We want a six-rotor crop sprayer drone in next year's catalogue. The buyers are spraying contractors, farm co-ops and agricultural colleges. They treat small or steep plots that a tractor can't reach, and they repair their own kit with ordinary hand tools. We expect to build about 200 a year. It carries 22 L, or 22 kg, of pesticide or liquid fertiliser and should spray all of that in under 15 minutes on one charge. The aircraft itself should weigh 14.6 kg without its batteries.

The batteries are the ones our customers already own: two six-cell packs of 30 Ah, plugged in series for 44.4 V. Each measures 218 x 121 x 65 mm and weighs 3.5 kg. Hovering with a full tank must not draw more than 6.5 kW. Ready to fly it can be up to 3 m across the blades. For the van, one person has to fold it by hand to no more than 1.2 x 1.2 m on the floor and 0.8 m high; the propellers may come off for that. It has to stand safely on a 20 degree slope, full or empty, and survive a 3 g landing on level ground with a full tank. Everything outside gets wet with chemicals and is rinsed every day, so keep liquid joints away from the electronics.

We have our own mills, lathes, sheet laser, printers and assembly benches. Outside we can call on foundries, plastic moulders and formers, tube benders, composite shops, rubber and foam converters, coaters, circuit board makers and the usual drone component suppliers.

## Design

**What it has to lift**

I start from the take-off mass. My group estimates are 7.9 kg for hub, roots, legs, tank and equipment, and six times 1.07 + 0.45 kg for the outer arms with their rotors. Leads and hoses add about 0.9 kg: 0.42 for the arms' power pairs, 0.24 for the hoses, and 0.24 for the other leads and the sleeves. That makes 17.9 kg. With 22 kg of liquid and 7 kg of packs it is 46.9 kg, so each rotor hovers at 46.9 x 9.81 / 6 = 77 N. For climbing and steering I design the arms for 140 N a rotor.

The power limit sets the propeller. At 77 N a 30 inch disc of 0.456 m² needs 638 W ideally, or about 925 W at a figure of merit of 0.69. Six of them, with 12 % electrical loss and 0.1 kW for pump and electronics, draw 6.4 kW. A 24 inch propeller would need 6.9 kW at the shafts alone. A 34 inch one would leave 36 mm between neighbouring tips on a 1,800 mm motor circle, where 30 inch leaves 138 mm.

**Folding it into the van**

Arms that swing sideways get in each other's way. The next hinge is 430 mm off, and an outer arm is 517 mm long to the edge of its motor. Folded upward, they would stand about 1.1 m high. So they fold down, to 93 degrees. The hinge faces sit 430 mm from the centre and the rotors 470 mm beyond. The hanging motors then clear the floor by 28 mm; hinges 30 mm further in would put them on it. A larger motor circle with the same outer arms fails the other way: 100 mm more radius makes the folded width 1.24 m.

The tank hangs in the middle under the hub, so the aircraft stays balanced as it empties. The packs lie on the tank's deck, under the lower plate. On top of the canopy they would cover the satellite antenna. From pad to hose ties there is 95 mm for a 65 mm pack and its strap.

**A hinge that thrust keeps shut**

The pivot lies 30.5 mm below the arm's axis, so lift presses the upper edges of the two hinge faces together. At full thrust the moment is 140 N x 0.47 m = 66 N m. Over the 53.5 mm from pivot to upper edge that is 1.23 kN, which puts 12 MPa in the 8 mm shoulder bolt in double shear. The raised hinge gets a proof load of 100 N m. The latch lever on top carries only the arm's weight and landing shocks. A sprung ball keeps it closed, and it opens by hand.

Both hinge halves are milled from 7075, with slit sleeves that clamp the tubes and a screw that keys each one. The outer tube is 6061, 40 x 1 mm. At the end of the clamp, where it is turned to 39.75 mm, it sees 57 MPa at full thrust. A 40 x 2 carbon tube would be stiffer at about the same mass, but aluminium takes the turned ends and key holes directly.

**Carrying the arms into the hub**

A plain 40 mm tube has no room for fixings 38 mm apart. Each arm therefore starts as a 62 x 49.6 mm box that flares down to a round neck. With 1,200 a year of this hollow shape, I have it investment cast in A356 with 1.6 mm walls, round a core that draws toward the body. The turned neck carries 45 MPa.

Four aluminium pillars are bonded through each root. Their spigots stand in reamed holes of two laser-cut 7075 plates, 1.2 mm below and 1.5 mm above. At full thrust each spigot takes about 510 N, or 110 MPa in bearing, so the joint doesn't rely on friction. Four milled webs lead the lift of the two arms without a leg to their neighbours.

**Rotors**

A geared motor would add a gearbox to keep clean at every arm, so I use direct outrunners. Hover takes 925 W at about 2,950 rpm, which is 3.0 N m against 3.5 N m rated. Full thrust takes 5.5 to 6.1 N m, depending on how hard the bought blade bites, against a 6.5 N m peak. Two 6901 bearings carry a 12 mm stainless shaft, with a circlip underneath against lift. The aluminium bell is shrunk and bonded onto the steel magnet ring so that it still grips hot. Pin spacings of 24 and 31 mm stop a propeller going on a motor of the wrong hand.

**Liquid, wiring and legs**

The tank is rotationally moulded HDPE, which suits a hollow shape of this size at 200 a year. Only filler and outlet pierce its wall. The bolts pass through moulded tubes, and the threaded inserts sit in blind bosses. Liquid runs by strainer, flow meter and pump to a manifold outside, under the lower plate, then through one unbroken 8 mm hose in each arm. Six nozzles give 6 x 0.33 = 2 L/min. They hang under the arms near the rotors, so the downwash carries the spray; a boom under the tank would need its own folding.

A heavy copper board between the plates feeds each arm through its own fuse, which isn't drawn. Leads and hose cross each hinge in one smooth, greased rubber sleeve, tied to them at its end in the root, and the 39 mm it gives up as the arm rises goes into slack turns in the outer tube. Motors, controllers, pump, electronics, propellers and fittings are bought, except the motors' turned and milled parts.

Two bent 20 x 1.2 mm tube loops form the legs. Toothed shoes, milled from 7075, are clamped under their skids with two screws each. Rails clamped to them carry the tank, so its weight bypasses the hub on landing. The canopy is vacuum-formed ABS with 3 degrees of draft on its skirt; gaskets and hinge seals are die-cut.

**Building and repairing**

The lower plate takes manifold, board and roots, then leg sockets, webs and upper plate. Electronics, legs with their shoes and finished outer arms follow, then the canopy. The tank comes up from below with its pump already on, and the rails close under it. Nozzles and propellers go on last. To change an arm, the owner lifts the canopy, unplugs the arm's power and signal leads, cuts their tie, releases the hose, takes out the pivot bolt and draws leads and hose out of the root through its split seal.

**Against the request**

- 22 L and 22 kg: the weight is in the hover sum, but the volume isn't shown yet. I estimate 22.5 L to the filler's lip, only 2 % over, which the moulding's shrinkage and wall can use up. The first tank is to be measured, and the bowl deepened if it falls short.
- One charge, under 15 minutes: 22 L takes 11 minutes. Mean power is about two thirds of full hover, so it uses about 0.8 kWh of the packs' 1.33 kWh. To be flown.
- 14.6 kg without packs: missed, at 17.9 kg. Arms and rotors make up 9.1 kg of it. No cheap change saves 3.3 kg: will the buyer accept 17.9 kg plus what main fuse, longer hoses and the phase leads' plugs add?
- Customers' packs: met for size; each bed takes 226 x 123 mm. The leads fit only packs with 8 mm bullet plugs. For others an adapter lead must go in the box, made up for the plug that the buyer names; it isn't in the model yet.
- 6.5 kW hover: 6.4 kW calculated, to be tested. That is no pass yet: with a figure of merit under 6 x 638 / (0.88 x 6,400) = 0.68 it misses, and a better propeller must be found. Each kilogram that fuse, longer hoses and plugs add takes 1.5 x 6.3 / 46.9 = 0.2 kW more, so the limit leaves them about 0.5 kg.
- 3 m across the blades: met, 2.56 m.
- Folded by hand to 1.2 x 1.2 x 0.8 m: met without propellers, 1.04 x 0.92 x 0.67 m.
- 20 degree slope: met for tipping, by estimate. So as not to slide, it also needs a friction of tan 20° = 0.36, which bare tube may not find on wet grass. Each skid therefore stands on two shoes with 6 mm teeth. Their tips measure 64 mm² in all, so even with an empty tank they press on the ground with 25 x 9.81 x cos 20° / 64 = 3.6 MPa. Their grip is to be tested on wet grass. The worst case for tipping is empty with arms raised: centre of mass 530 mm up, 274 mm to the end of the shoes, 27 degrees.
- 3 g landing: to be tested. The legs reach about 140 MPa with both skids down; on one skid alone they would bend. Level ground loads both, and the plain weight on one skid gives 2 x 140 / 3 = 93 MPa. If the tank bears on its rails only at the four bolts, the rails reach about 190 MPa at the bolt holes.
- Liquid joints away from electronics: missed. None lies inside the body. A bracket holds the terrain radar in front of the tank's floor, 106 mm from the outlet; on the floor itself it would have only 33 mm. But the manifold's push-in joints sit just behind and above the packs. The manifold must move below the packs, beside the pump. How its six longer hoses pass tank and packs, and how they part when the tank comes off, has to be worked out.
- Chemicals and daily rinsing: missed until the belly's grommets are closed, then to be tested. Folded arms would leave the roots' bores open at the hinges, so a split rubber disc is bonded into both bores of each hinge. Its 15.2 mm hole squeezes the 16 mm sleeve of leads and hose, which can still slide in it. A braided sleeve would let water through. Under the belly, the 16 mm grommets still leave a gap round the 8 mm hoses, through which water can splash into the roots. Each must get a split rubber plug. So must the 8 mm grommet behind the manifold, where three 2.4 mm leads leave a gap into the body itself.
- Repair with ordinary hand tools: met for changing an arm, which takes cutters, a 4 mm hex key and a 10 mm spanner; a propeller takes a 36 mm spanner. Not shown for a motor or controller alone: the phase leads between them have no plugs in the model, and must get some that fit the mount.
- 200 a year: the processes suit it.

Some trade-offs remain. The controllers limit supply to 55 A, which holds thrust to about 135 N at 44.4 V, or 1.8 times the loaded weight. I estimate the arm's first bending mode at 25 Hz, which the rotors pass through as they spin up. It has to be measured on a finished arm, and the rotors' lowest speed in flight set above it. There is no main fuse, because it would stop all six rotors at once; pulling a battery plug is the only hard isolation. Protection against fire is therefore missed: the plus lead must still get a fuse at its plug, which carries 6 x 55 = 330 A and opens only in a short. It has to break the packs' short-circuit current, which must first be found out, and its holder needs a firm place between gland and plug. The tank has no baffles, so slosh needs flight tests.

**Main fuse, manifold and grommets are still open**

The model that follows has neither the main fuse nor the moved manifold, nor the plugs in the belly's grommets. All three hold up its release, as do the phase leads' plugs and the buyer's answer on weight.

design.py (build123d, millimetres) builds the pieces and their assembly, and ends with product, the parts list, where each made piece names the folder of its shop programs. Its other words: bodies: what moves as one, the first standing still; joins: how the copies of a body hold; joints: a tree, each at 0 in the pose drawn; stops: copies that meet at the end of a range; followers: pushed along until they touch; cables: drawn only; order: each copy with the way it comes from, and how far; show: about six seconds of the product at work; carries: the load of its use; yearly: how many are made in a year; spec: the ratings, loads, sizes and flows of such a product; drives: what moves each axis; tools: tool points with their payload; balances: it walks, flies, swims or balances; tolerances: datums, sizes and fits that matter, by piece. Part 1 of 4:

FILE: design.py
"""22 L six-rotor crop sprayer, standing with its arms folded down."""
import functools
from math import atan2, cos, degrees, hypot, pi, radians, sin, tan

from build123d import *


# ---- Layout. Arm 1 lies along +x; the battery leads hang toward -y and the filler faces +y.
ARMS = 6
ARM_Z = 580  # the arms' axes over the floor
HINGE_R = 430  # centre to the hinge faces
ROTOR_X = 470  # hinge face to the rotor axis
FOLD = 93  # the arms hang against their stops
LATCH_OPEN = 32
PARK = 8
TAP = {3: 2.5, 4: 3.3, 5: 4.2, 6: 5.0, 8: 6.8}
CLEAR = {3: 3.4, 4: 4.5, 5: 5.5}
SUNK_HEAD = 2.24  # a countersunk head, in diameters of its screw
LEAD_IN = 0.4

# ---- Centre frame; heights from the arms' axes
PLATE_T, DECK_T, PLATE_GAP = 1.2, 1.5, 50  # the rotors' lift pulls the lower plate and presses the upper
DECK_Z, BELLY_Z = PLATE_GAP / 2 + DECK_T, -PLATE_GAP / 2 - PLATE_T
PILLAR_D, PILLAR_TAP = 8, 10
PILLAR_SEAT, PILLAR_PLAY, PILLAR_SPIGOT = 6, 0.05, 1.1  # each end stands in a reamed hole of its plate, which locates the arm and takes the shear
PILLARS = [(r, t) for r in (130, 174) for t in (-19, 19)]
WEB_R, WEB_L, WEB_T, WEB_SKIN, WEB_PITCH, WEB_TAP, WEB_ANGLES = 126, 68, 6, 1, 60, 8, (30, 150, 210, 330)  # beside the two arms that have no leg
STAR_R, STAR_W, STAR_WAIST = 182, 62, 132  # upper plate
HATCH_R, HATCH_L, HATCH_W = 77, 54, 36  # an opening over each arm's plug, for finger and thumb
TIE_R, TIE_HOLE, TIE_DROP = 111, 4.8, 7.5  # ties hold the arms' leads under the upper plate, and the hoses under the lower
RISER_R, RISER_ANGLE = 61, 210  # where the power module's lead passes the upper plate
GROMMET_HOLE, GROMMET_BORE, GROMMET_AT = 12, 8, (-22, 156)
LEAD_D, LEAD_X, TERMINAL_Y, PUMP_LEAD_AT = 8.5, 13, -68, (-9, 46)  # battery leads of 16 mm2, and where they and the pump's meet the board
LEAD_GLANDS, PUMP_GLAND, GLAND_THREAD = [(-LEAD_X, -143), (LEAD_X, -143)], (-40, 158), 8  # before and behind the packs' bay
POST_R, POST_H, POST_ANGLES, TAB_POST_Y = 33, 28, (30, 150, 210, 330), -84
BOARD_D, BOARD_T, BOARD_HOLE, SOCKET_R, AUX_R = 108, 2, 3.2, 36, 47
BOARD_TAB_W, BOARD_TAB_Y = 72, -90  # carries the battery terminals
TERMINAL_W, TERMINAL_H, TERMINAL_PINS, TERMINAL_PITCH, TERMINAL_HOLE = 13, 9, 5, 2.54, 1.5  # press-fit terminal M6, 5 x 5 pins
SOCKET_PIN_R, XT_PITCH, XT_HOLE = SOCKET_R + 1.6, 7.2, 2.7  # pins of an XT60PW socket
BOARD_Z = POST_H - PLATE_GAP / 2
STAY_H, STAY_STUD = PLATE_GAP - POST_H - BOARD_T, 6  # stays on the posts keep the upper plate from buckling
HOSE_R, HOSE_HOLE, HOSE_BORE, HOSE_Z = 150, 20, 16, BELLY_Z - TIE_DROP  # each hose runs under the belly and enters its root from below
HOSE_TIES = [(-7.5, 30), (7.5, 30), (-22.5, 80), (22.5, 80)]
MANIFOLD_Y, MANIFOLD_FEET = 130, [(-12, 142), (12, 142)]  # outside, under the lower plate

# ---- Canopy
GASKET_T, GASKET_FREE = 2, 2.5  # squeezed and free
RIM_Z, EAVE_Z, CROWN_Z = GASKET_T - PLATE_GAP / 2, 36, 86
PANEL_R, HOOD_R, HOOD_W, HOOD_CORNER, SKIRT_DRAFT = 174, 191, 96, 12, 3
WING_PLAN, WING_SLOPE, DOME_R, CANOPY_WALL = [(203, 0), (92, 134)], 27, 1000, 1.5
CROWN_FOOT = [(0, -169), (50, -162), (96, -140), (140, 0), (97, 141), (0, 167)]  # nose, cheek, shoulder, waist, heel, tail
CROWN_TOP = [(0, -131), (50, -109), (103, -62), (111, 15), (88, 112), (0, 120)]
NOTCH_W, NOTCH_TOP = 64, 27
NOTCH_CUTTER, NOTCH_R, NOTCH_TRAVEL = 32, 197, 37  # a disc cutter's path across each hood
LUG_R, LUG_W, LUG_H = 163, 24, 14
COLLAR_T, COLLAR_R = 3, 183

# ---- Arm root and tube
TUBE_D, TUBE_WALL = 40, 1
TUBE_END, END_RUN_OUT = TUBE_D - 0.25, 1  # the ends of tubes and roots are turned to size, a little further than they go in
TUBE_SEAT = TUBE_END + 0.05
ROOT_START, FLARE_START, FLARE_END = 118, 192, 280
ROOT_W, ROOT_H, ROOT_CORNER_R, ROOT_WALL, ROOT_DRAFT = 62, PLATE_GAP - 0.4, 38, 1.6, 1.5
ROOT_HOSE_D = 25  # clears the hose's grommet

# ---- Fold hinge; x runs outward from the hinge face
SLEEVE_L, SLEEVE_D, HEAD_L, CABLE_BORE = 58, 44, 14, 37.5
FLAT_Z, FLAT_W = 23, 16
RIB_Y, RIB_Z, RIB_BLEND = 25.5, 5, 8.5
EAR_X, EAR_Y, EAR_R = 53, 25.5, 4.5
SLIT, SLIT_L = 1.2, 22
PIVOT_Z, PIVOT_D, KNUCKLE_R, KNUCKLE_TOP = -30.5, 8, 7.2, 6.5
NOSE_L = 13  # from the pivot to the end of the fork's stop
FORK_GAP, FORK_W, SHIM_T = 19, 35, 1
PIVOT_SEAT, LATCH_SEAT, BUSH_L = 10, 8, 8  # for flanged plain bushes, whose flanges are the shims
TONGUE_W = FORK_GAP - 2 * SHIM_T - 0.2
KEEPER_X, KEY_D, KEY_HOLE = {"fixed": -40, "moving": 48}, 3, 3.1  # screws that key the tubes
LATCH_X, LATCH_Z, LATCH_PIN_D, LATCH_PIN_L = -8, 30, 6, 10
DOWEL_D, DOWEL_L, DOWEL_OUT, DOWEL_SEAT, DOWEL_VENT = 3, 10, 4, 2.98, 2.5  # the pins are m6, and pressed in as far as a step
LATCH_SPRING = 0.9  # a wave washer, 1.3 high when free, is squeezed to this and brakes the lever
LATCH_BOSS_Z, LEVER_T = LATCH_Z - SHIM_T, LATCH_PIN_L - SHIM_T - LATCH_SPRING
LEVER_HUB, LEVER_TIP_W, HOOK_R, HOOK_T, HOOK_DROP = 8, 18, 37, 7, 6.5
STOP_R, CATCH_W, CATCH_GAP, HOOK_GAP = 12, 12, 0.3, 0.25
DETENT_R, DETENT_D, DIMPLE, DIMPLE_ANGLE = 31, 6, 0.9, 120
RAMP_H, RAMP_ANGLE = 1, 20  # leads the detent's ball onto the catch
LOOM_D, LOOM_DROP = 15, 6.5  # the sleeve of an arm's leads and hose, 16 when free, is drawn as its seals squeeze it
SEAL_T, SEAL_BORE = 3, 15.2
TUBE_L = 404

# ---- Motor mount, about the rotor axis
MOUNT_H, MOUNT_WALL, MOUNT_ROOF = 2 * FLAT_Z, 1.5, 2.5
NECK_END, NECK_START, NECK_Y, NECK_STEP = -78, HEAD_L + TUBE_L - ROTOR_X, 28.5, 12
MOUNT_PLAN = [(NECK_END, NECK_Y), (NECK_START, NECK_Y), (-26, 43), (20, 43), (45, 19)]
POCKET_PLAN = [(NECK_START + MOUNT_WALL, 27.5), (-25.5, 41.5), (19.5, 41.5), (43.5, 18.3)]
MOUNT_CLAMPS = [(x, y) for x in (-72, -62) for y in (-24.5, 24.5)]
MOUNT_KEEPER_X, MOUNT_TAP = -67, 9.5
COVER_T = 1
COVER_LOBES = [(29.5, 28), (29.5, -28)]
COVER_TAIL = -58
COVER_SCREWS = [(COVER_TAIL + 4, y) for _, y in MOUNT_CLAMPS[:2]] + COVER_LOBES
PHASE_R, PHASE_D, PHASE_BORE = 37.5, 10, 7.5
ROOF_HOLE_R, ROOF_HOLE_D, ROOF_HOLE_ANGLES = 29, 16, (-90, 0, 90)
ESC = (64, 40, 17)

# ---- Motor, from the mount's top face
BASE_D, BASE_H, PILOT_D, PILOT_H, FOOT_PCD = 91, 5, 28, 1.5, 38
STATOR_D, STATOR_H, STATOR_Z, STATOR_BORE, SLOTS, POLES = 81, 25, 10.5, 61, 36, 42
BASE_TOP, DRUM_TOP = 30, 26  # the ends of the bearings' tube and of the stator's drum
BEARING_D, BEARING_OD, BEARING_W, BEARING_Z = 12, 24, 6, (3, BASE_TOP - 6)  # 6901
AIR_GAP, MAGNET_T, MAGNET_GAP = 0.5, 2.5, 1.3
RING_BORE = STATOR_D + 2 * (AIR_GAP + MAGNET_T)
RING_D, RING_Z = 90, 7
RING_TOP = STATOR_Z + STATOR_H  # ring and magnets run up inside the bell's rim, to a shoulder
RING_H = RING_TOP - RING_Z
BELL_D, BELL_MOUTH, BELL_RIM, BELL_TOP = 94, 33, 42, 45.5
BELL_WALL, BELL_BORE = 1.5, RING_BORE - 1
WINDOWS, WINDOW_Z, WINDOW_H, WINDOW_CUTTER, WINDOW_R = 12, 35, 4, 20, 50
FLANGE_D, FLANGE_T, HUB_PCD = 30, 3, 24
PRELOAD_GAP = 0.6  # a wave spring under the shaft's shoulder preloads the bearings
PIN_PCD = {"ccw": 24, "cw": 31}  # each hand of propeller fits only its own seat
SEAT_D, SEAT_H = 38, 12
PROP_D, PROP_PITCH, PROP_HUB_H = 762, 254, 12  # 30 x 10 inch
PROP_CAP_D, PROP_CAP_H, PROP_CAP_FLATS, PROP_STUD_L = 42, 6, 36, 21
BLADE = [(12, 26), (34, 28), (65, 46), (105, 66), (150, 68), (210, 59), (280, 46), (345, 33), (372, 25), (PROP_D / 2, 14)]  # radius, chord
AEROFOIL = [(-0.5, -0.06), (-0.2, -0.15), (0.15, -0.35), (0.4, -0.35), (0.5, 0), (0.4, 0.45), (0.15, 0.6), (-0.2, 0.4), (-0.5, 0.06)]  # in chords and thicknesses
CAMBER = 0.04  # outside the shank the aerofoil is arched by this share of its chord

# ---- Nozzle drop
ROD_X, ROD_D, ROD_WALL, ROD_L = -92, 16, 1, 165
ROD_SEAT = ROD_D + 0.05
HOLDER_D, HOLDER_H, HOLDER_T, HOLDER_FLOOR, HOLDER_HOSE_D = 24, 24, 4.5, 4, 10.5
SPIGOT_D, SPIGOT_H, SPIGOT_MOUTH = 13.5, 5.5, 0.8  # reaches into the tube and keeps the hose off its edge
HOLDER_EAR = (-14.5, -16)  # x and z of the clamp screw
HOSE_D, MAIN_HOSE_D = 8, 12

# ---- Legs
LEG_D, LEG_WALL, LEG_BEND = 20, 1.2, 50
LEG_R, LEG_KNEE_Z = 180, 504
SKID_X, SKID_Y, SKID_Z = 306, 346.5, 19  # to the corner of the loop, were it sharp
SHOE_Y, SHOE_L, SHOE_TOOTH = 262, 24, 6  # the shoes stand at the ends of the flat skids
LEG_SOCKET_D, LEG_SOCKET_H, LEG_SOCKET_T, LEG_SEAT = 27, 26, 4, LEG_D + 0.1
LEG_BOLT_D, LEG_BOLT_Z = 4.2, -16
LEG_TOP = (LEG_R * cos(radians(60)), LEG_R * sin(radians(60)), ARM_Z + BELLY_Z - LEG_SOCKET_T)
RAIL_D, RAIL_WALL, RAIL_Z = 18, 1.5, 300
RAIL_SEAT = RAIL_D + 0.1
SADDLE_L, SADDLE_W, SADDLE_SCREW_Y, SADDLE_GAP, SADDLE_DEPTH, RAIL_SHORT = 26, 37, 14, 0.6, 25, 15
LEG_SHARE = (LEG_KNEE_Z - RAIL_Z) / (LEG_KNEE_Z - SKID_Z)
RAIL_X, RAIL_Y = LEG_TOP[0] + (SKID_X - LEG_TOP[0]) * LEG_SHARE, LEG_TOP[1] + (SKID_Y - LEG_TOP[1]) * LEG_SHARE
LEG_SPLAY = degrees(atan2(SKID_X - LEG_TOP[0], LEG_KNEE_Z - SKID_Z))
LEG_RAKE = degrees(atan2(SKID_Y - LEG_TOP[1], hypot(SKID_X - LEG_TOP[0], LEG_KNEE_Z - SKID_Z)))

# ---- Tank; heights from the floor. A row: height, half width, front, rear, corner
TANK_WALL, TANK_EDGE = 3, 7
TANK_FLOOR, TANK_SHOULDER, TANK_BELT, TANK_LEDGE, TANK_TOP = 190, RAIL_Z + RAIL_D / 2, 325, 397, 445
TANK_BOWL = [(TANK_FLOOR, 114, -172, 92, 30), (TANK_SHOULDER, 165, -219, 208, 44)]  # for 22 L under the filler's lip
TANK_BACK = [(TANK_SHOULDER, 205, -233, 222, 65), (TANK_BELT, 204, -232, 221, 65), (TANK_LEDGE, 137, -195, 185, 32)]
TANK_DECK = [(TANK_LEDGE, 113, -126, 126, 14), (TANK_TOP, 101, -113, 113, 14)]
SUMP_Y, SUMP_Z = -45, TANK_FLOOR - 14
OUTLET_D, OUTLET_H, OUTLET_HOLE, OUTLET_FLANGE = 42, 20, 34, 46
CHANNEL_W, CHANNEL_Z = 68, 436  # crosses the deck; the strap plate lies in it, with room for the straps underneath
GROOVE_Y, GROOVE_W, GROOVE_Z = 68, 34, 335
SCOOP_W, SCOOP_Z = 38, 366
FILLER_AT, FILLER_TILT, FILLER_HOLE = (0, 177, 405), 42, 90
NECK_D, NECK_H, NECK_PITCH, NECK_FLANGE, NECK_FLANGE_T = 100, 24, 3, 106, 3
CAP_D, CAP_H = 118, 23
TANK_SLEEVE_D, BOLT_TUBE = 10, (11, 12)  # a tube through the tank round each bolt: its bore below and above
INSERT_D, INSERT_L, INSERT_FLANGE, INSERT_FLANGE_T, STRAP_ROOM = 7, 8.5, 10, 1, 5
# The shop's rotational moulds hold no inserts, so pins form blind sockets and the inserts are set hot afterwards
STRAP_PLAN = [(70, 32), (140, 22), (149, 22), (152, 36), (162, 36)]  # a quarter of the plate: side, waist and horn
STRAP_T, STRAP_SLOTS, STRAP_SLOT = 3, (8, 135), (32, 4)
STRAP_SCREWS = [(x, y) for x in (-60, 60) for y in (-24, 24)]  # beside the straps' lane
STRAP_Z, PAD_T, PAD_MARGIN = CHANNEL_Z + STRAP_ROOM, 2, 2  # the pads stand 1 over the deck until the straps are tight
PUMP_Y, PUMP_Z, PUMP_HEAD_Y = 55, TANK_FLOOR - 34, 108
PUMP_FEET = [(x, PUMP_Y + y) for x in (-32, 32) for y in (-18, 18)]
RADAR_Y, BRACKET_Y = -205, -132  # a bracket holds the radar in front of the tank's floor, away from the outlet
RADAR_FEET = [(x, BRACKET_Y) for x in (-46, 46)]
METER_X, METER_Y, METER_L, METER_FEET = 82, 31, 60, [(-16, -16), (16, 16)]
LEDGE_INSERTS = [(-54, -174), (54, -174), (-96, 152), (96, 152), (-123, -38), (123, -38)]
FILLER_INSERTS = [(-52, -42), (52, -42)]  # on the filler's face

LOW = (Align.CENTER, Align.CENTER, Align.MIN)
HIGH = (Align.CENTER, Align.CENTER, Align.MAX)
FLIP = Rot(180, 0, 0)


def polar(r, angle):
    return r * cos(radians(angle)), r * sin(radians(angle))


def around(spots, angles=range(0, 360, 360 // ARMS)):
    """Spots, given along and across an arm, at each of the angles."""
    return [(r * x - t * y, r * y + t * x) for x, y in (polar(1, angle) for angle in angles) for r, t in spots]


def turned(points):
    """A solid of revolution about z from its (radius, z) outline."""
    with BuildPart(mode=Mode.PRIVATE) as part:
        with BuildSketch(Plane.XZ):
            Polygon(*points, align=None)
        revolve(axis=Axis.Z)
    return part.part


def rod(d, start, end):
    """A round bar, or the room of a hole, between two points."""
    way = Vector(end) - Vector(start)
    return Solid.make_cylinder(d / 2, way.length, Plane(Vector(start), z_dir=way))


# ======================================================================== Canopy and centre frame
def skirt_outline(inset, z):
    """Six flat panels with a hood at each arm."""
    lean = inset + (z - RIM_Z) * tan(radians(SKIRT_DRAFT))
    with BuildSketch(Plane.XY.offset(z), mode=Mode.PRIVATE) as outline:
        RegularPolygon(PANEL_R - lean, ARMS, major_radius=False)
        Circle(HOOD_R - lean - 2, mode=Mode.INTERSECT)
        with PolarLocations(HOOD_R - 40, ARMS):
            RectangleRounded(80 - 2 * lean, HOOD_W - 2 * lean, HOOD_CORNER - lean)
        fillet([v for v in outline.vertices() if hypot(v.X, v.Y) < PANEL_R + 8 - lean], 3 + lean)
    return outline.sketch


def shield_outline(points, z):
    nose, cheek, shoulder, waist, heel, tail = points
    left = lambda p: (-p[0], p[1])
    with BuildSketch(Plane.XY.offset(z), mode=Mode.PRIVATE) as outline:
        with BuildLine():
            for arc in ((nose, cheek, shoulder), (shoulder, waist, heel), (heel, tail, left(heel)),
                        (left(heel), left(waist), left(shoulder)), (left(shoulder), left(cheek), nose)):
                ThreePointArc(*arc)
        make_face()
        fillet(outline.vertices(), 14)
    return outline.sketch


@functools.cache
def canopy_crown():
    with BuildPart(mode=Mode.PRIVATE) as crown:
        loft([shield_outline(CROWN_FOOT, EAVE_Z - 5), shield_outline(CROWN_TOP, CROWN_Z + 1)], ruled=True)
        with Locations((0, 0, CROWN_Z - DOME_R)):
            Sphere(DOME_R, rotation=(90, 0, 0), mode=Mode.INTERSECT)
        fillet(crown.faces().filter_by(GeomType.SPHERE)[0].edges(), 5)
    return crown.part


@functools.cache
def canopy_body(inset=0, foot=RIM_Z):
    """The canopy as a solid; inset by its wall, it is the forming tool."""
    with BuildPart(mode=Mode.PRIVATE) as wings:
        with BuildSketch(Plane.XY.offset(EAVE_Z - 1 - inset / cos(radians(WING_SLOPE)))):
            tip, root = WING_PLAN
            Polygon(tip, root, (-root[0], root[1]), (-tip[0], 0), (-root[0], -root[1]), (root[0], -root[1]), align=None)
        extrude(amount=36, taper=90 - WING_SLOPE)
        with BuildSketch(Plane.XY.offset(EAVE_Z - 5)):
            Rectangle(2 * (HOOD_R - 7 - inset), 2 * HOOD_R)
        extrude(amount=45, taper=10, mode=Mode.INTERSECT)
    with BuildPart(mode=Mode.PRIVATE) as body:
        loft([skirt_outline(inset, foot), skirt_outline(inset, EAVE_Z - inset)], ruled=True)
        fillet(body.faces().sort_by(Axis.Z)[-1].edges(), 4 - inset)
        add(scale(canopy_crown(), 1 - inset / 170, about=(0, 0, -75), mode=Mode.PRIVATE) if inset else canopy_crown())
        add(wings.part)
    return body.part


def make_canopy():
    with BuildPart() as canopy:
        add(canopy_body())
        add(canopy_body(CANOPY_WALL, RIM_Z - 6), mode=Mode.SUBTRACT)
        with BuildSketch(Plane.XY.offset(NOTCH_TOP)):
            with PolarLocations(NOTCH_R, ARMS):
                SlotCenterToCenter(NOTCH_TRAVEL, NOTCH_CUTTER, rotation=90)
        extrude(amount=RIM_Z - NOTCH_TOP, mode=Mode.SUBTRACT)
    return canopy.part


def make_canopy_lug():
    """Glued inside a panel."""
    back = PANEL_R - CANOPY_WALL - LUG_R
    with BuildPart() as lug:
        with BuildSketch(Plane.XZ):
            Polygon((-5, 0), (back - 3, 0), (back - 3, GASKET_FREE + 0.5), (back - 0.1, GASKET_FREE + 0.5),
                    (back - 0.05 - (LUG_H - GASKET_T) * tan(radians(SKIRT_DRAFT)), LUG_H), (back - 4, LUG_H), (-5, 9), align=None)
        extrude(amount=LUG_W / 2, both=True)
        Cylinder(2, 7.5, align=LOW, mode=Mode.SUBTRACT)  # for a heat-set insert M3
    return lug.part


def make_rim_gasket():
    """Lies under one panel of the canopy, from root to root."""
    with BuildPart() as gasket:
        with BuildSketch():
            add(skirt_outline(-1, RIM_Z).moved(Pos(0, 0, -RIM_Z)))
            add(skirt_outline(4, RIM_Z).moved(Pos(0, 0, -RIM_Z)), mode=Mode.SUBTRACT)
            Polygon((NOTCH_W * cos(radians(30)), NOTCH_W / 2), (300, NOTCH_W / 2),
                    (polar(300, 60)[0] + NOTCH_W / 2 * cos(radians(30)), polar(300, 60)[1] - NOTCH_W / 4), align=None, mode=Mode.INTERSECT)
        extrude(amount=GASKET_FREE)
    return gasket.part


def make_root_collar():
    """Rubber yoke over a root, behind the canopy's notch."""
    with BuildPart() as collar:
        with BuildSketch():
            with Locations((0, 2.5)):
                Rectangle(ROOT_W + 8, ROOT_H + 5)
            Polygon(*root_section(ROOT_W, ROOT_H)[:4], (-ROOT_W / 2, -ROOT_H), (ROOT_W / 2, -ROOT_H), align=None, mode=Mode.SUBTRACT)
        extrude(amount=COLLAR_T)
    return collar.part


PILLAR_HOLES = around(PILLARS)
WEB_HOLES = around([(WEB_R, -WEB_PITCH / 2), (WEB_R, WEB_PITCH / 2)], WEB_ANGLES)
POSTS = [polar(POST_R, angle) for angle in POST_ANGLES] + [(0, TAB_POST_Y)]


def make_lower_plate():
    with BuildPart() as plate:
        with BuildSketch() as outline:
            RegularPolygon(PANEL_R + 1, ARMS, major_radius=False)
            Circle(HOOD_R - 1, mode=Mode.INTERSECT)
            with PolarLocations(HOOD_R - 39, ARMS):
                RectangleRounded(80, HOOD_W + 2, HOOD_CORNER + 1)
            fillet([v for v in outline.vertices() if hypot(v.X, v.Y) < PANEL_R + 9], 3.5)
        extrude(amount=PLATE_T)
        with Locations(*PILLAR_HOLES):
            Hole(PILLAR_SEAT / 2)
        with Locations(*POSTS, *WEB_HOLES, *[polar(LUG_R, 30 + 60 * k) for k in range(ARMS)]):
            Hole(CLEAR[3] / 2)
        with Locations(*MANIFOLD_FEET):
            Hole(CLEAR[4] / 2)
        with Locations(*LEAD_GLANDS):
            Hole(16.2 / 2)  # gland M16
        with Locations(PUMP_GLAND):
            Hole(12.2 / 2)  # gland M12
        with Locations(GROMMET_AT):
            Hole(GROMMET_HOLE / 2)
        with PolarLocations(HOSE_R, ARMS):
            Hole(HOSE_HOLE / 2)
        with Locations(*HOSE_TIES):
            Hole(TIE_HOLE / 2)
    return plate.part


def make_upper_plate():
    with BuildPart() as plate:
        with BuildSketch() as star:
            RegularPolygon(STAR_WAIST, ARMS, major_radius=False)
            with PolarLocations(STAR_R / 2, ARMS):
                Rectangle(STAR_R, STAR_W)
            fillet(star.vertices(), 6)
            with PolarLocations(HATCH_R, ARMS):
                RectangleRounded(HATCH_L, HATCH_W, 10, mode=Mode.SUBTRACT)
        extrude(amount=DECK_T)
        with Locations(*PILLAR_HOLES):
            Hole(PILLAR_SEAT / 2)
        with Locations(*POSTS, *WEB_HOLES):
            Hole(CLEAR[3] / 2)
        with Locations(polar(RISER_R, RISER_ANGLE)):
            Hole(GROMMET_HOLE / 2)
        with PolarLocations(TIE_R, ARMS):
            Hole(TIE_HOLE / 2)
    return plate.part


PILLAR_TIP_R = (PILLAR_SEAT - PILLAR_PLAY) / 2
PILLAR_END = [(PILLAR_TIP_R - 0.3, -PILLAR_SPIGOT), (PILLAR_TIP_R, 0.3 - PILLAR_SPIGOT), (PILLAR_TIP_R, 0), (PILLAR_D / 2 - 0.2, 0), (PILLAR_D / 2, 0.2)]


def make_pillar():
    """Bonded into a root, it pins this between the plates."""
    low, high = -PILLAR_SPIGOT, PLATE_GAP + PILLAR_SPIGOT
    with BuildPart() as pillar:
        add(turned([(0, low), *PILLAR_END, *[(r, PLATE_GAP - z) for r, z in reversed(PILLAR_END)], (0, high)]))
        for z, way in ((low, 1), (high, -1)):
            add(rod(4, (0, 0, z), (0, 0, z + way * (PILLAR_TAP + PILLAR_SPIGOT))), mode=Mode.SUBTRACT)
            add(rod(TAP[4], (0, 0, z), (0, 0, z + way * (PILLAR_TAP + PILLAR_SPIGOT + 2))), mode=Mode.SUBTRACT)
    return pillar.part


WEB_POCKET = (WEB_PITCH - 7, PLATE_GAP - 5)


def make_hub_web():
    """Screwed to both plates, it passes an arm's lift on to the next root, which has a leg."""
    with BuildPart() as web:
        Box(WEB_L, PLATE_GAP, WEB_T)
        with BuildSketch(Plane.XY.offset(WEB_T / 2)):
            RectangleRounded(*WEB_POCKET, 6)
        extrude(amount=WEB_SKIN - WEB_T, mode=Mode.SUBTRACT)
        for x in (-WEB_PITCH / 2, WEB_PITCH / 2):
            for way in (-1, 1):
                edge = way * PLATE_GAP / 2
                add(rod(3, (x, edge, 0), (x, edge - way * WEB_TAP, 0)), mode=Mode.SUBTRACT)
                add(rod(TAP[3], (x, edge, 0), (x, edge - way * (WEB_TAP + 1.5), 0)), mode=Mode.SUBTRACT)
    return web.part


OUTLETS = [Location(PUMP_LEAD_AT, 180), Location(polar(AUX_R, RISER_ANGLE), RISER_ANGLE - 90)]  # for pump and power module
WIRE_PITCH, WIRE_HOLE = 4.8, 1.6
TERMINALS = [(-LEAD_X, TERMINAL_Y), (LEAD_X, TERMINAL_Y)]


def board_outline():
    with BuildSketch(mode=Mode.PRIVATE) as outline:
        Circle(BOARD_D / 2)
        Rectangle(BOARD_TAB_W, -BOARD_TAB_Y, align=(Align.CENTER, Align.MAX))
        fillet([v for v in outline.vertices() if v.Y < -1], 6)
    return outline.sketch


def make_power_board():
    """Heavy-copper distribution board."""
    with BuildPart() as board:
        extrude(board_outline(), amount=BOARD_T)
        with Locations(*POSTS):
            Hole(BOARD_HOLE / 2)
        with Locations(*TERMINALS), GridLocations(TERMINAL_PITCH, TERMINAL_PITCH, TERMINAL_PINS, TERMINAL_PINS):
            Hole(TERMINAL_HOLE / 2)
        with PolarLocations(SOCKET_PIN_R, ARMS), Locations((0, -XT_PITCH / 2), (0, XT_PITCH / 2)):
            Hole(XT_HOLE / 2)
        with Locations(*OUTLETS), Locations((-WIRE_PITCH / 2, 0), (WIRE_PITCH / 2, 0)):
            Hole(WIRE_HOLE / 2)
    return board.part


# ======================================================================== Arm
def root_section(w, h):
    lean = h / 2 * tan(radians(ROOT_DRAFT))
    return [(w / 2, 0), (w / 2 - lean, h / 2), (lean - w / 2, h / 2), (-w / 2, 0), (lean - w / 2, -h / 2), (w / 2 - lean, -h / 2)]


ROOT_END, HINGE_END_L, MOUNT_END_L = HINGE_R - HEAD_L, SLEEVE_L - HEAD_L + END_RUN_OUT, NECK_START - NECK_END + END_RUN_OUT


@functools.cache
def root_body(wall=0, past=0):
    """Square at the body, flaring down to a round tube. With a wall it is the core, which draws inward."""
    start, end, tube = ROOT_START - past, ROOT_END + past, TUBE_D / 2 - wall
    with BuildPart(mode=Mode.PRIVATE) as flats:
        for x, w, h in ((start, ROOT_W, ROOT_H), (FLARE_START, ROOT_W, ROOT_H), (FLARE_END, TUBE_D + 3, TUBE_D + 2), (end, TUBE_D + 3, TUBE_D + 2)):
            with BuildSketch(Plane.YZ.offset(x)):
                Polygon(*root_section(w - 2 * wall, h - 2 * wall), align=None)
        loft(ruled=True)
    with BuildPart(mode=Mode.PRIVATE) as body:
        with BuildSketch():
            with BuildLine():
                corner = ROOT_CORNER_R - 1.1 * wall
                Polyline((FLARE_START, corner), (start, corner), (start, 0), (end, 0), (end, tube), (FLARE_END, tube))
                SagittaArc((FLARE_END, tube), (FLARE_START, corner), 2.5)
            make_face()
        revolve(axis=Axis.X)
        add(flats.part, mode=Mode.INTERSECT)
    return body.part


def sized_end(length):
    """Outline of a turned tube end, as (radius, distance from the end)."""
    return [(TUBE_END / 2 - 0.3, 0), (TUBE_END / 2, 0.3), (TUBE_END / 2, length - 0.5), (TUBE_D / 2, length)]


def end_waste(length):
    """What the lathe takes off a tube's end, which lies on z = 0."""
    return turned([*sized_end(length), (TUBE_D, length), (TUBE_D, 0)])


def make_arm_root():
    with BuildPart() as root:
        add(root_body())
        add(root_body(ROOT_WALL, 5), mode=Mode.SUBTRACT)
        with Locations((ROOT_END, 0, 0)):
            add(end_waste(HINGE_END_L), rotation=(0, -90, 0), mode=Mode.SUBTRACT)
        with Locations(*PILLARS):
            Hole(PILLAR_D / 2 + 0.05)
        with Locations((HOSE_R, 0, 0)):
            Cylinder(ROOT_HOSE_D / 2, ROOT_H, align=HIGH, mode=Mode.SUBTRACT)
        with Locations((HINGE_R + KEEPER_X["fixed"], 0, 0)):
            Cylinder(KEY_HOLE / 2, TUBE_D, align=LOW, mode=Mode.SUBTRACT)
    return root.part


TUBE_KEYS = (KEEPER_X["moving"] - HEAD_L, ROTOR_X + MOUNT_KEEPER_X - HEAD_L)
TUBE_HOSE_X, TUBE_HOSE_D = ROTOR_X + ROD_X - HEAD_L, 14


def make_arm_tube():
    with BuildPart() as tube:
        with BuildSketch(Plane.YZ):
            Circle(TUBE_D / 2)
            Circle(TUBE_D / 2 - TUBE_WALL, mode=Mode.SUBTRACT)
        extrude(amount=TUBE_L)
        add(end_waste(HINGE_END_L), rotation=(0, 90, 0), mode=Mode.SUBTRACT)
        with Locations((TUBE_L, 0, 0)):
            add(end_waste(MOUNT_END_L), rotation=(0, -90, 0), mode=Mode.SUBTRACT)
        chamfer([e for e in tube.edges().filter_by(GeomType.CIRCLE) if e.radius < TUBE_D / 2 - TUBE_WALL + 0.01], 0.2)
        with Locations(*[(x, 0, 0) for x in TUBE_KEYS]):
            Cylinder(KEY_HOLE / 2, TUBE_D, align=LOW, mode=Mode.SUBTRACT)
        with Locations((TUBE_HOSE_X, 0, 0)):
            Cylinder(TUBE_HOSE_D / 2, TUBE_D, align=HIGH, mode=Mode.SUBTRACT)
    return tube.part


def chamfered_bore(d, length):
    """The room of a bore from z = 0 to its length, with a lead-in at both ends."""
    return turned([(0, 0), (d / 2 + LEAD_IN, 0), (d / 2, LEAD_IN), (d / 2, length - LEAD_IN), (d / 2 + LEAD_IN, length), (0, length)])


def dowel_hole(depth, through):
    """The room of a pin's seat under z = 0: lead-in, reamed seat, and a vent whose step stops the pin."""
    r, vent = DOWEL_SEAT / 2, DOWEL_VENT / 2
    return turned([(0, 0), (r + 0.3, 0), (r, -0.3), (r, -depth), (vent, -depth), (vent, -through), (0, -through)])


def hinge_sleeve(way, keeper_x):
    """What both hinge halves share: a slit clamp sleeve with an eight-sided head. It runs from the face toward way * x."""
    section = Plane.YZ.offset
    r = SLEEVE_D / 2
    touch = polar(r, degrees(atan2(FLAT_Z, FLAT_W / 2)) - degrees(atan2((FLAT_Z ** 2 + FLAT_W ** 2 / 4 - r * r) ** 0.5, r)))
    with BuildPart(mode=Mode.PRIVATE) as sleeve:
        with BuildSketch(section(0)) as barrel:
            Circle(r)
            Rectangle(2 * (EAR_Y + EAR_R), 2 * RIB_Z)
            fillet([v for v in barrel.vertices() if abs(hypot(v.X, v.Y) - r) < 0.01], RIB_BLEND)
            Polygon(touch, (FLAT_W / 2, FLAT_Z), (-FLAT_W / 2, FLAT_Z), (-touch[0], touch[1]), align=None)
        extrude(amount=way * SLEEVE_L)
        with BuildSketch(section(0)):
            side = [(FORK_W / 2, -FLAT_Z), (RIB_Y, -11), (RIB_Y, 11), (12, FLAT_Z)]
            Polygon(*side, *[(-y, z) for y, z in reversed(side)], align=None)
        extrude(amount=way * HEAD_L)
        with BuildSketch() as plan:
            side = [(0, RIB_Y), (EAR_X - 13, RIB_Y), (EAR_X - 5, EAR_Y + EAR_R), (SLEEVE_L, EAR_Y + EAR_R)]
            Polygon(*[(way * x, -way * y) for x, y in side], *[(way * x, way * y) for x, y in reversed(side)], align=None)
            fillet([v for v in plan.vertices() if 0 < round(abs(v.X)) < SLEEVE_L], 5.5)
            fillet([v for v in plan.vertices() if round(abs(v.X)) == SLEEVE_L], 3.5)
        extrude(amount=FLAT_Z + 1, both=True, mode=Mode.INTERSECT)
        bore = [(0, 0), (CABLE_BORE / 2 + 1, 0), (CABLE_BORE / 2, 1), (CABLE_BORE / 2, HEAD_L), (TUBE_SEAT / 2, HEAD_L),
                (TUBE_SEAT / 2, SLEEVE_L - LEAD_IN), (TUBE_SEAT / 2 + LEAD_IN, SLEEVE_L), (0, SLEEVE_L)]
        add(turned(bore), rotation=(0, 90 * way, 0), mode=Mode.SUBTRACT)
        with Locations((way * SLEEVE_L, 0, 0)):
            Box(2 * SLIT_L, 80, SLIT, mode=Mode.SUBTRACT)
        for y in (-EAR_Y, EAR_Y):
            x = way * EAR_X
            add(rod(8, (x, y, RIB_Z), (x, y, FLAT_Z)), mode=Mode.SUBTRACT)
            add(rod(CLEAR[4], (x, y, 0), (x, y, FLAT_Z)), mode=Mode.SUBTRACT)
            add(rod(4, (x, y, 0), (x, y, -FLAT_Z)), mode=Mode.SUBTRACT)
        add(rod(KEY_D, (keeper_x, 0, 0), (keeper_x, 0, FLAT_Z)), mode=Mode.SUBTRACT)
    return sleeve.part


def knuckle(way, nose):
    """Side outline of a pivot lug. The fork's nose is the stop on which the folded arm rests."""
    rise = -PIVOT_Z - FLAT_Z
    at = lambda x, z: (x, PIVOT_Z + z)
    crest = (KNUCKLE_R ** 2 - KNUCKLE_TOP ** 2) ** 0.5
    folded = lambda along: at(along * cos(radians(FOLD)) + rise * sin(radians(FOLD)), rise * cos(radians(FOLD)) - along * sin(radians(FOLD)))
    with BuildSketch(Plane.XZ, mode=Mode.PRIVATE) as outline:
        with BuildLine():
            foot = folded(NOSE_L) if nose else at(0, -KNUCKLE_R)
            Polyline(foot, (0 if nose else way * 5, foot[1]), at(way * HEAD_L, 0), at(way * HEAD_L, rise), at(0, rise), at(0, KNUCKLE_TOP), at(-way * crest, KNUCKLE_TOP))
            if nose:
                ThreePointArc(at(crest, KNUCKLE_TOP), at(*polar(KNUCKLE_R, 30)), at(KNUCKLE_R, 0))
                Polyline(at(KNUCKLE_R, 0), folded(NOSE_L - 3), foot)
            else:
                ThreePointArc(at(-crest, KNUCKLE_TOP), at(-KNUCKLE_R, 0), foot)
        make_face()
    return outline.sketch


def make_fixed_hinge():
    with BuildPart() as half:
        add(hinge_sleeve(-1, KEEPER_X["fixed"]))
        extrude(knuckle(-1, True), amount=FORK_W / 2, both=True)
        with Locations((0, 0, -FLAT_Z)):
            Box(3 * HEAD_L, FORK_GAP, 30, align=HIGH, mode=Mode.SUBTRACT)
        with Locations((0, -FORK_W / 2, PIVOT_Z)):
            add(chamfered_bore(PIVOT_D, FORK_W), rotation=(-90, 0, 0), mode=Mode.SUBTRACT)
        with BuildSketch(Plane.XY.offset(FLAT_Z)):
            with Locations((LATCH_X - STOP_R / 2, 0)):
                SlotCenterToCenter(STOP_R, CATCH_W)
        extrude(amount=LATCH_BOSS_Z - FLAT_Z)
        add(rod(5, (LATCH_X, 0, 0), (LATCH_X, 0, LATCH_Z)), mode=Mode.SUBTRACT)
        with Locations((LATCH_X - STOP_R, 0, LATCH_BOSS_Z)):
            add(dowel_hole(DOWEL_L - DOWEL_OUT - SHIM_T, LATCH_BOSS_Z), mode=Mode.SUBTRACT)
    return half.part


def make_moving_hinge():
    top = LATCH_Z - CATCH_GAP
    with BuildPart() as half:
        add(hinge_sleeve(1, KEEPER_X["moving"]))
        extrude(knuckle(1, False), amount=TONGUE_W / 2, both=True)
        with Locations((0, -TONGUE_W / 2, PIVOT_Z)):
            add(chamfered_bore(PIVOT_SEAT, TONGUE_W), rotation=(-90, 0, 0), mode=Mode.SUBTRACT)
        with BuildSketch(Plane.XY.offset(FLAT_Z)) as catch:
            Rectangle(HOOK_R, CATCH_W, align=(Align.MIN, Align.CENTER))
            with Locations((LATCH_X, 0)):
                Circle(HOOK_R - HOOK_GAP, mode=Mode.INTERSECT)
            fillet([v for v in catch.vertices() if v.X > 1 and abs(v.Y) > 1], 2)
        extrude(amount=top - FLAT_Z)
        with BuildSketch(Plane.YZ):
            Polygon((-CATCH_W / 2, top - RAMP_H), (RAMP_H / tan(radians(RAMP_ANGLE)) - CATCH_W / 2, top), (-CATCH_W / 2, top), align=None)
        extrude(amount=HOOK_R, mode=Mode.SUBTRACT)
        with Locations((LATCH_X + DETENT_R, 0, top)):
            Cone(0, DIMPLE * tan(radians(DIMPLE_ANGLE / 2)), DIMPLE, align=HIGH, mode=Mode.SUBTRACT)  # dimple for the detent ball
    return half.part


def make_hinge_seal():
    """Closes a hinge half's bore round the sleeve. The knife cut from hole to rim, which lets the arm's plugs through, is left out"""
    with BuildPart() as seal:
        with BuildSketch():
            Circle(CABLE_BORE / 2)
            with Locations((0, -LOOM_DROP)):
                Circle(SEAL_BORE / 2, mode=Mode.SUBTRACT)
        extrude(amount=SEAL_T)
    return seal.part


STOP_SLOT_W, STOP_SLOT_DEPTH, FLUTE_DEPTH = 3.2, 4.5, 3
STOP_SLOT_PLAY = degrees((STOP_SLOT_W - DOWEL_D) / 2 / STOP_R)


def make_latch_lever():
    """Swings about its pin until the hook lies behind the moving half's catch."""
    with BuildPart() as lever:
        with BuildSketch() as plan:
            Polygon((14, -6), (HOOK_R + HOOK_T, -LEVER_TIP_W / 2), (HOOK_R + HOOK_T, LEVER_TIP_W / 2), (14, 6), (4, LEVER_HUB), (-4, LEVER_HUB),
                    (-STOP_R - 5, 4), (-STOP_R - 5, -4), (-STOP_R, -11), (-7, -11), align=None)
            fillet([v for v in plan.vertices() if abs(v.X - 14) < 0.01], 20)
            fillet([v for v in plan.vertices() if v.X < 5 or v.X > HOOK_R], 3)
        extrude(amount=LEVER_T)
        with BuildSketch() as hook:
            add(plan.sketch)
            Circle(HOOK_R, mode=Mode.SUBTRACT)
            fillet([v for v in hook.vertices() if abs(hypot(v.X, v.Y) - HOOK_R) < 0.01 and abs(v.Y) > 1], 2)
        extrude(amount=-HOOK_DROP)
        with BuildSketch():
            with BuildLine(mode=Mode.PRIVATE) as track:
                CenterArc((0, 0), STOP_R, 180 + STOP_SLOT_PLAY, LATCH_OPEN - 2 * STOP_SLOT_PLAY)
            SlotArc(track.edge(), STOP_SLOT_W)
        extrude(amount=STOP_SLOT_DEPTH, mode=Mode.SUBTRACT)
        with BuildSketch(Plane.XY.offset(LEVER_T)):
            with Locations((17, 0)):
                SlotOverall(18, 5)
        extrude(amount=-FLUTE_DEPTH, mode=Mode.SUBTRACT)
        add(chamfered_bore(LATCH_SEAT, LEVER_T), mode=Mode.SUBTRACT)
        with Locations((DETENT_R, 0)):
            Hole(DETENT_D / 2)
    return lever.part


def mount_outline():
    with BuildSketch(mode=Mode.PRIVATE) as outline:
        Polygon(*[(x, -y) for x, y in MOUNT_PLAN], *reversed(MOUNT_PLAN), align=None)
        fillet([v for v in outline.vertices() if v.X > NECK_END + 1], 12)
        fillet([v for v in outline.vertices() if v.X < NECK_END + 1], 4)
    return outline.sketch


def mount_pocket():
    """The controller's room, between the lobes of the cover's screws."""
    with BuildSketch(mode=Mode.PRIVATE) as pocket:
        Polygon(*[(x, -y) for x, y in POCKET_PLAN], *reversed(POCKET_PLAN), align=None)
        fillet(pocket.vertices(), 10)
        with Locations(*COVER_LOBES):
            Circle(3.5, mode=Mode.SUBTRACT)
        fillet([v for v in pocket.vertices() if any(abs(hypot(v.X - x, v.Y - y) - 3.5) < 0.01 for x, y in COVER_LOBES)], 8.5)
    return pocket.sketch


def make_motor_mount():
    top = MOUNT_H / 2
    with BuildPart() as mount:
        extrude(mount_outline(), amount=top, both=True)
        extrude(mount_pocket().moved(Pos(0, 0, -top)), amount=MOUNT_H - MOUNT_ROOF, dir=(0, 0, 1), mode=Mode.SUBTRACT)
        with BuildSketch(Plane.XY.offset(NECK_STEP)):
            with Locations((NECK_END, NECK_Y + 6), (NECK_END, -NECK_Y - 6)):
                RectangleRounded(2 * SLIT_L + 2, 28, 4.5)
        extrude(amount=top, mode=Mode.SUBTRACT)
        depth = NECK_START - NECK_END
        bore = [(0, 0), (TUBE_SEAT / 2 + LEAD_IN, 0), (TUBE_SEAT / 2, LEAD_IN), (TUBE_SEAT / 2, depth), (CABLE_BORE / 2, depth), (CABLE_BORE / 2, depth + 4), (0, depth + 4)]
        with Locations((NECK_END, 0, 0)):
            add(turned(bore), rotation=(0, 90, 0), mode=Mode.SUBTRACT)
            Box(2 * SLIT_L, 80, SLIT, mode=Mode.SUBTRACT)
        for x, y in MOUNT_CLAMPS:
            add(rod(CLEAR[3], (x, y, 0), (x, y, top)), mode=Mode.SUBTRACT)
            add(rod(TAP[3], (x, y, 0), (x, y, -top)), mode=Mode.SUBTRACT)
            add(rod(3, (x, y, 0), (x, y, -MOUNT_TAP)), mode=Mode.SUBTRACT)
            add(rod(3, (x, y, -top), (x, y, MOUNT_TAP - top)), mode=Mode.SUBTRACT)
        add(rod(KEY_D, (MOUNT_KEEPER_X, 0, 0), (MOUNT_KEEPER_X, 0, top)), mode=Mode.SUBTRACT)
        for x, y in COVER_SCREWS:
            add(rod(3, (x, y, -top), (x, y, MOUNT_TAP - top)), mode=Mode.SUBTRACT)
            add(rod(TAP[3], (x, y, -top), (x, y, MOUNT_TAP + 1.5 - top)), mode=Mode.SUBTRACT)
        Hole(PILOT_D / 2)
        with PolarLocations(FOOT_PCD / 2, 4, 45):
            Hole(CLEAR[4] / 2)
        with Locations((-PHASE_R, 0)):
            Hole(PHASE_D / 2)
        with Locations(*[polar(ROOF_HOLE_R, angle) for angle in ROOF_HOLE_ANGLES]):
            Hole(ROOF_HOLE_D / 2)
    return mount.part


def make_mount_cover():
    """Closes the mount and carries the controller's heat away."""
    with BuildPart() as cover:
        with BuildSketch():
            add(mount_outline())
            with Locations((COVER_TAIL, 0)):
                Rectangle(60, 100, align=(Align.MAX, Align.CENTER), mode=Mode.SUBTRACT)
            with Locations(*COVER_SCREWS):
                Circle(CLEAR[3] / 2, mode=Mode.SUBTRACT)
        extrude(amount=COVER_T)
    return cover.part


HOLDER_SCREWS = [(x - ROD_X, y) for x, y in MOUNT_CLAMPS]


def make_nozzle_holder():
    """Screwed under the mount's neck; a slit socket clamps the drop rod."""
    x, y = HOLDER_SCREWS[-1]
    with BuildPart() as holder:
        with BuildSketch() as foot:
            tx, ty = polar(HOLDER_D / 2, 135)
            Polygon((tx, -ty), (tx + y + 4 - ty, -y - 4), (x + 3.7, -y - 4), (x + 3.7, y + 4), (tx + y + 4 - ty, y + 4), (tx, ty), align=None)
            fillet([v for v in foot.vertices() if v.X > 0], 4)
        extrude(amount=-HOLDER_T)
        with BuildSketch() as boss:
            Circle(HOLDER_D / 2)
            Rectangle(4 - HOLDER_EAR[0], 10, align=(Align.MAX, Align.CENTER))
            fillet([v for v in boss.vertices() if abs(hypot(v.X, v.Y) - HOLDER_D / 2) < 0.01 and v.X < 0], 3.5)
        extrude(amount=-HOLDER_H)
        Cylinder(SPIGOT_D / 2, SPIGOT_H, align=LOW)
        r, hose = ROD_SEAT / 2, HOLDER_HOSE_D / 2
        add(turned([(0, SPIGOT_H), (hose + SPIGOT_MOUTH, SPIGOT_H), (hose, SPIGOT_H - SPIGOT_MOUTH), (hose, -HOLDER_FLOOR), (r, -HOLDER_FLOOR),
                    (r, LEAD_IN - HOLDER_H), (r + LEAD_IN, -HOLDER_H), (0, -HOLDER_H)]), mode=Mode.SUBTRACT)
        Box(30, SLIT, 3 * HOLDER_H, align=(Align.MAX, Align.CENTER, Align.CENTER), mode=Mode.SUBTRACT)
        ex, ez = HOLDER_EAR
        add(rod(6, (ex, 5, ez), (ex, 15, ez)), mode=Mode.SUBTRACT)
        add(rod(CLEAR[3], (ex, 0, ez), (ex, 15, ez)), mode=Mode.SUBTRACT)
        add(rod(3, (ex, 0, ez), (ex, -15, ez)), mode=Mode.SUBTRACT)
        with Locations(*HOLDER_SCREWS):
            Hole(CLEAR[3] / 2)
    return holder.part


def make_drop_rod():
    with BuildPart() as drop:
        with BuildSketch():
            Circle(ROD_D / 2)
            Circle(ROD_D / 2 - ROD_WALL, mode=Mode.SUBTRACT)
        extrude(amount=-ROD_L)
    return drop.part

# ======================================================================== Motor
# Outlines of the turned pieces are lists of (radius, z)
BOSS_D, BEARING_SEAT, BEARING_STOP = STATOR_BORE + 2, BEARING_OD - 0.015, BEARING_OD - 2  # the bearing seats are N7
STATOR_SEAT = STATOR_BORE - 0.04  # with room for retaining compound
BELL_SEAT = RING_D - 0.1  # the bell is warmed to 120 C and shrunk onto the ring, on retaining compound, so that it still grips when the motor is hot
SHRINK_BAND = 0.022  # seat and ring are held to IT6, each on the tight side
FOOT_D, BASE_RELIEF = 60, 1.6  # outside its foot the base clears the phase leads' grommet
WELL_D, WELL_Z = (28, 58), 8  # the hollow between the bearings' tube and the stator's drum
SPOKE_W, SPOKE_BLEND, WELL_LEDGE = 8, 5.5, 0.5  # the well's floor is four spokes, one for each screw
TRAY_D, TRAY_Z = BASE_D - 3, BASE_RELIEF + 2  # inside its rim the base is sunk under the coils
BASE_OUTSIDE = [(PILOT_D / 2 - 0.025 - LEAD_IN, -PILOT_H), (PILOT_D / 2 - 0.025, LEAD_IN - PILOT_H), (PILOT_D / 2 - 0.025, 0), (FOOT_D / 2, 0), (FOOT_D / 2, BASE_RELIEF),
                (BASE_D / 2 - LEAD_IN, BASE_RELIEF), (BASE_D / 2, BASE_RELIEF + LEAD_IN), (BASE_D / 2, BASE_H - LEAD_IN), (BASE_D / 2 - LEAD_IN, BASE_H), (BOSS_D / 2, BASE_H),
                (BOSS_D / 2, STATOR_Z), (STATOR_SEAT / 2, STATOR_Z), (STATOR_SEAT / 2, DRUM_TOP - LEAD_IN), (STATOR_SEAT / 2 - LEAD_IN, DRUM_TOP),
                (WELL_D[0] / 2, DRUM_TOP), (WELL_D[0] / 2, BASE_TOP)]
BASE_INSIDE = [(BEARING_SEAT / 2 + LEAD_IN, BASE_TOP), (BEARING_SEAT / 2, BASE_TOP - LEAD_IN), (BEARING_SEAT / 2, BEARING_Z[1]), (BEARING_STOP / 2, BEARING_Z[1]),
               (BEARING_STOP / 2, BEARING_Z[0] + BEARING_W), (BEARING_SEAT / 2, BEARING_Z[0] + BEARING_W), (BEARING_SEAT / 2, LEAD_IN - PILOT_H), (BEARING_SEAT / 2 + LEAD_IN, -PILOT_H)]
BASE_HOLES, BASE_HOLE_D = [polar(PHASE_R, 20 * k) for k in range(18)], 11  # let air up to the windings; one takes the phase leads


def make_motor_base():
    with BuildPart() as base:
        add(turned(BASE_OUTSIDE + BASE_INSIDE))
        with BuildSketch(Plane.XY.offset(WELL_Z)):
            Circle(WELL_D[1] / 2)
            Circle(WELL_D[0] / 2, mode=Mode.SUBTRACT)
        extrude(amount=DRUM_TOP - WELL_Z, mode=Mode.SUBTRACT)
        with BuildSketch() as openings:
            Circle(WELL_D[1] / 2 - WELL_LEDGE)
            Circle(WELL_D[0] / 2 + WELL_LEDGE, mode=Mode.SUBTRACT)
            with PolarLocations(FOOT_PCD / 2, 4, 45):
                Rectangle(FOOT_PCD, SPOKE_W, mode=Mode.SUBTRACT)
            fillet(openings.vertices(), SPOKE_BLEND)
        extrude(amount=WELL_Z, mode=Mode.SUBTRACT)
        with BuildSketch(Plane.XY.offset(TRAY_Z)):
            Circle(TRAY_D / 2)
            Circle(BOSS_D / 2, mode=Mode.SUBTRACT)
        extrude(amount=BASE_H - TRAY_Z, mode=Mode.SUBTRACT)
        for k in range(4):
            x, y = polar(FOOT_PCD / 2, 45 + 90 * k)
            add(rod(4, (x, y, 0), (x, y, WELL_Z)), mode=Mode.SUBTRACT)
        with Locations(*BASE_HOLES):
            Hole(BASE_HOLE_D / 2)
    return base.part


def make_rotor_ring():
    """The steel yoke behind the magnets."""
    with BuildPart() as ring:
        Cylinder(RING_D / 2, RING_H, align=LOW)
        Hole(RING_BORE / 2)
        chamfer(ring.edges().filter_by(GeomType.CIRCLE), LEAD_IN)
    return ring.part


BELL_CEILING = BELL_TOP - BELL_WALL
BELL_OUTSIDE = [(BELL_D / 2, BELL_MOUTH), (BELL_D / 2, BELL_RIM - 1), (BELL_D / 2 - 1, BELL_RIM), (SEAT_D / 2 + 1, BELL_TOP)]
BELL_INSIDE = [(BEARING_D / 2, BELL_TOP), (BEARING_D / 2, BELL_CEILING + LEAD_IN), (BEARING_D / 2 + LEAD_IN, BELL_CEILING), (SEAT_D / 2, BELL_CEILING), (BELL_BORE / 2, BELL_RIM - BELL_WALL + 0.4),
               (BELL_BORE / 2, RING_TOP), (BELL_SEAT / 2, RING_TOP), (BELL_SEAT / 2, BELL_MOUTH + LEAD_IN), (BELL_SEAT / 2 + LEAD_IN, BELL_MOUTH)]


def make_rotor_bell():
    """The windows in its rim draw cooling air in under the ring and up through the windings."""
    with BuildPart() as bell:
        add(turned(BELL_OUTSIDE + BELL_INSIDE))
        with Locations((0, 0, WINDOW_Z)), PolarLocations(WINDOW_R, WINDOWS):
            Cylinder(WINDOW_CUTTER / 2, WINDOW_H, align=LOW, mode=Mode.SUBTRACT)
        with PolarLocations(HUB_PCD / 2, 4):
            Hole(CLEAR[3] / 2)
    return bell.part


JOURNAL_R = BEARING_D / 2 - 0.01  # slides into both bearings by hand, on low-strength retaining compound
SHAFT_BORE, CLIP_D, CLIP_T = 8.5, 11.5, 1  # groove for a circlip DIN 471, 12 x 1
CLIP_Z = BEARING_Z[0] - CLIP_T
SHAFT_OUTSIDE = [(JOURNAL_R - LEAD_IN, 0), (JOURNAL_R, LEAD_IN), (JOURNAL_R, CLIP_Z - 0.1), (CLIP_D / 2, CLIP_Z - 0.1), (CLIP_D / 2, BEARING_Z[0]), (JOURNAL_R, BEARING_Z[0]),
                 (JOURNAL_R, BASE_TOP + PRELOAD_GAP), (7.5, BASE_TOP + PRELOAD_GAP), (7.5, BELL_CEILING - FLANGE_T), (FLANGE_D / 2, BELL_CEILING - FLANGE_T), (FLANGE_D / 2, BELL_CEILING),
                 (BEARING_D / 2 - 0.02, BELL_CEILING), (BEARING_D / 2 - 0.02, BELL_TOP + 1.5 - LEAD_IN), (BEARING_D / 2 - 0.02 - LEAD_IN, BELL_TOP + 1.5)]


def make_rotor_shaft():
    with BuildPart() as shaft:
        add(turned(SHAFT_OUTSIDE + [(SHAFT_BORE / 2, BELL_TOP + 1.5), (SHAFT_BORE / 2, 0)]))
        with PolarLocations(HUB_PCD / 2, 4):
            Hole(1.5)
    return shaft.part


SEAT_SINK, SEAT_RECESS, SEAT_EDGE = 3.5, 2, 0.5
LOCK_D, LOCK_L = 10, 9.5  # a self-locking steel insert, M8 in M10 x 1.25


def drive_pins(hand):
    return [polar(PIN_PCD[hand] / 2, angle) for angle in (45, 225)]


def prop_seat(hand):
    """The motor's half of the quick release: two drive pins, and a locking insert for the cap."""
    with BuildPart() as seat:
        Cylinder(SEAT_D / 2, SEAT_H, align=LOW)
        chamfer(seat.edges().filter_by(GeomType.CIRCLE), SEAT_EDGE)
        Hole(LOCK_D / 2)
        Cylinder(BEARING_D / 2, SEAT_RECESS, align=LOW, mode=Mode.SUBTRACT)
        with Locations((0, 0, SEAT_H)):
            with PolarLocations(HUB_PCD / 2, 4):
                CounterBoreHole(CLEAR[3] / 2, 3, SEAT_SINK)
            with Locations(*drive_pins(hand)):
                add(dowel_hole(DOWEL_L - DOWEL_OUT, SEAT_H), mode=Mode.SUBTRACT)
    return seat.part


def make_prop_seat_ccw():
    return prop_seat("ccw")


def make_prop_seat_cw():
    return prop_seat("cw")


PROP_CAP_OUTSIDE = [(3.2, -PROP_STUD_L), (4, 0.8 - PROP_STUD_L), (4, 0), (PROP_CAP_D / 2 - 0.5, 0), (PROP_CAP_D / 2, 0.5),
                    (PROP_CAP_D / 2, PROP_CAP_H - 1.5), (PROP_CAP_D / 2 - 1.5, PROP_CAP_H)]


def make_prop_cap():
    """M8; run in by its knurl and tightened to 8 N m by its flats, it clamps the propeller with 5 kN."""
    with BuildPart() as cap:
        add(turned([(0, -PROP_STUD_L), *PROP_CAP_OUTSIDE, (0, PROP_CAP_H)]))
        Box(2 * PROP_CAP_D, PROP_CAP_FLATS, 4 * PROP_STUD_L, mode=Mode.INTERSECT)
    return cap.part


# ======================================================================== Legs
def leg_corners():
    """The right leg's centre line, from socket to socket."""
    x, y, z = LEG_TOP
    front = [(x, -y, z), (x, -y, LEG_KNEE_Z), (SKID_X, -SKID_Y, SKID_Z)]
    return [Vector(p) for p in front + [(a, -b, c) for a, b, c in reversed(front)]]


def make_leg():
    corners = leg_corners()
    with BuildPart() as leg:
        with BuildLine() as path:
            start = corners[0]
            for before, corner, after in zip(corners, corners[1:], corners[2:]):
                way_in, way_out = (corner - before).normalized(), (after - corner).normalized()
                reach = LEG_BEND * tan(radians(way_in.get_angle(way_out) / 2))
                Line(start, corner - way_in * reach)
                start = corner + way_out * reach
                TangentArc(corner - way_in * reach, start, tangent=way_in)
            Line(start, corners[-1])
        with BuildSketch(Plane(corners[0], z_dir=(0, 0, -1))):
            Circle(LEG_D / 2)
            Circle(LEG_D / 2 - LEG_WALL, mode=Mode.SUBTRACT)
        sweep(path=path.wire())
        for top, angle in ((corners[0], -60), (corners[-1], 60)):
            at, way = top + Vector(0, 0, LEG_BOLT_Z + LEG_SOCKET_T), Vector(*polar(LEG_D, angle))
            add(rod(LEG_BOLT_D, at - way, at + way), mode=Mode.SUBTRACT)
    return leg.part


def make_leg_socket():
    """Hangs on the four pillars of a root, with the hose between its prongs."""
    holes = [(r - LEG_R, t) for r, t in PILLARS]
    (x0, y0), (x1, y1) = holes[0], holes[-1]
    with BuildPart() as socket:
        with BuildSketch() as foot:
            Polygon((x0 - 6, y0 - 6), (x1 + 4, y0 - 6), (LEG_SOCKET_D / 2, -10), (LEG_SOCKET_D / 2, 10), (x1 + 4, y1 + 6), (x0 - 6, y1 + 6), align=None)
            with Locations((HOSE_R - LEG_R, 0)):
                Circle(ROOT_HOSE_D / 2, mode=Mode.SUBTRACT)
                Rectangle(LEG_R, ROOT_HOSE_D, align=(Align.MAX, Align.CENTER), mode=Mode.SUBTRACT)
            fillet([v for v in foot.vertices() if not x0 < v.X < x1], 5)
        extrude(amount=-LEG_SOCKET_T)
        Cylinder(LEG_SOCKET_D / 2, LEG_SOCKET_H, align=HIGH)
        r = LEG_SEAT / 2
        add(turned([(0, -LEG_SOCKET_T), (r, -LEG_SOCKET_T), (r, LEAD_IN - LEG_SOCKET_H), (r + LEAD_IN, -LEG_SOCKET_H), (0, -LEG_SOCKET_H)]), mode=Mode.SUBTRACT)
        with Locations(*holes):
            Hole(CLEAR[4] / 2)
        add(rod(LEG_BOLT_D, (-20, 0, LEG_BOLT_Z), (20, 0, LEG_BOLT_Z)), mode=Mode.SUBTRACT)
    return socket.part


RAIL_WAY = Vector(cos(radians(LEG_RAKE)), 0, sin(radians(LEG_RAKE)))  # in a saddle, whose z runs up the leg
SADDLE_SHIFT, SADDLE_TAP = 7.5, 10
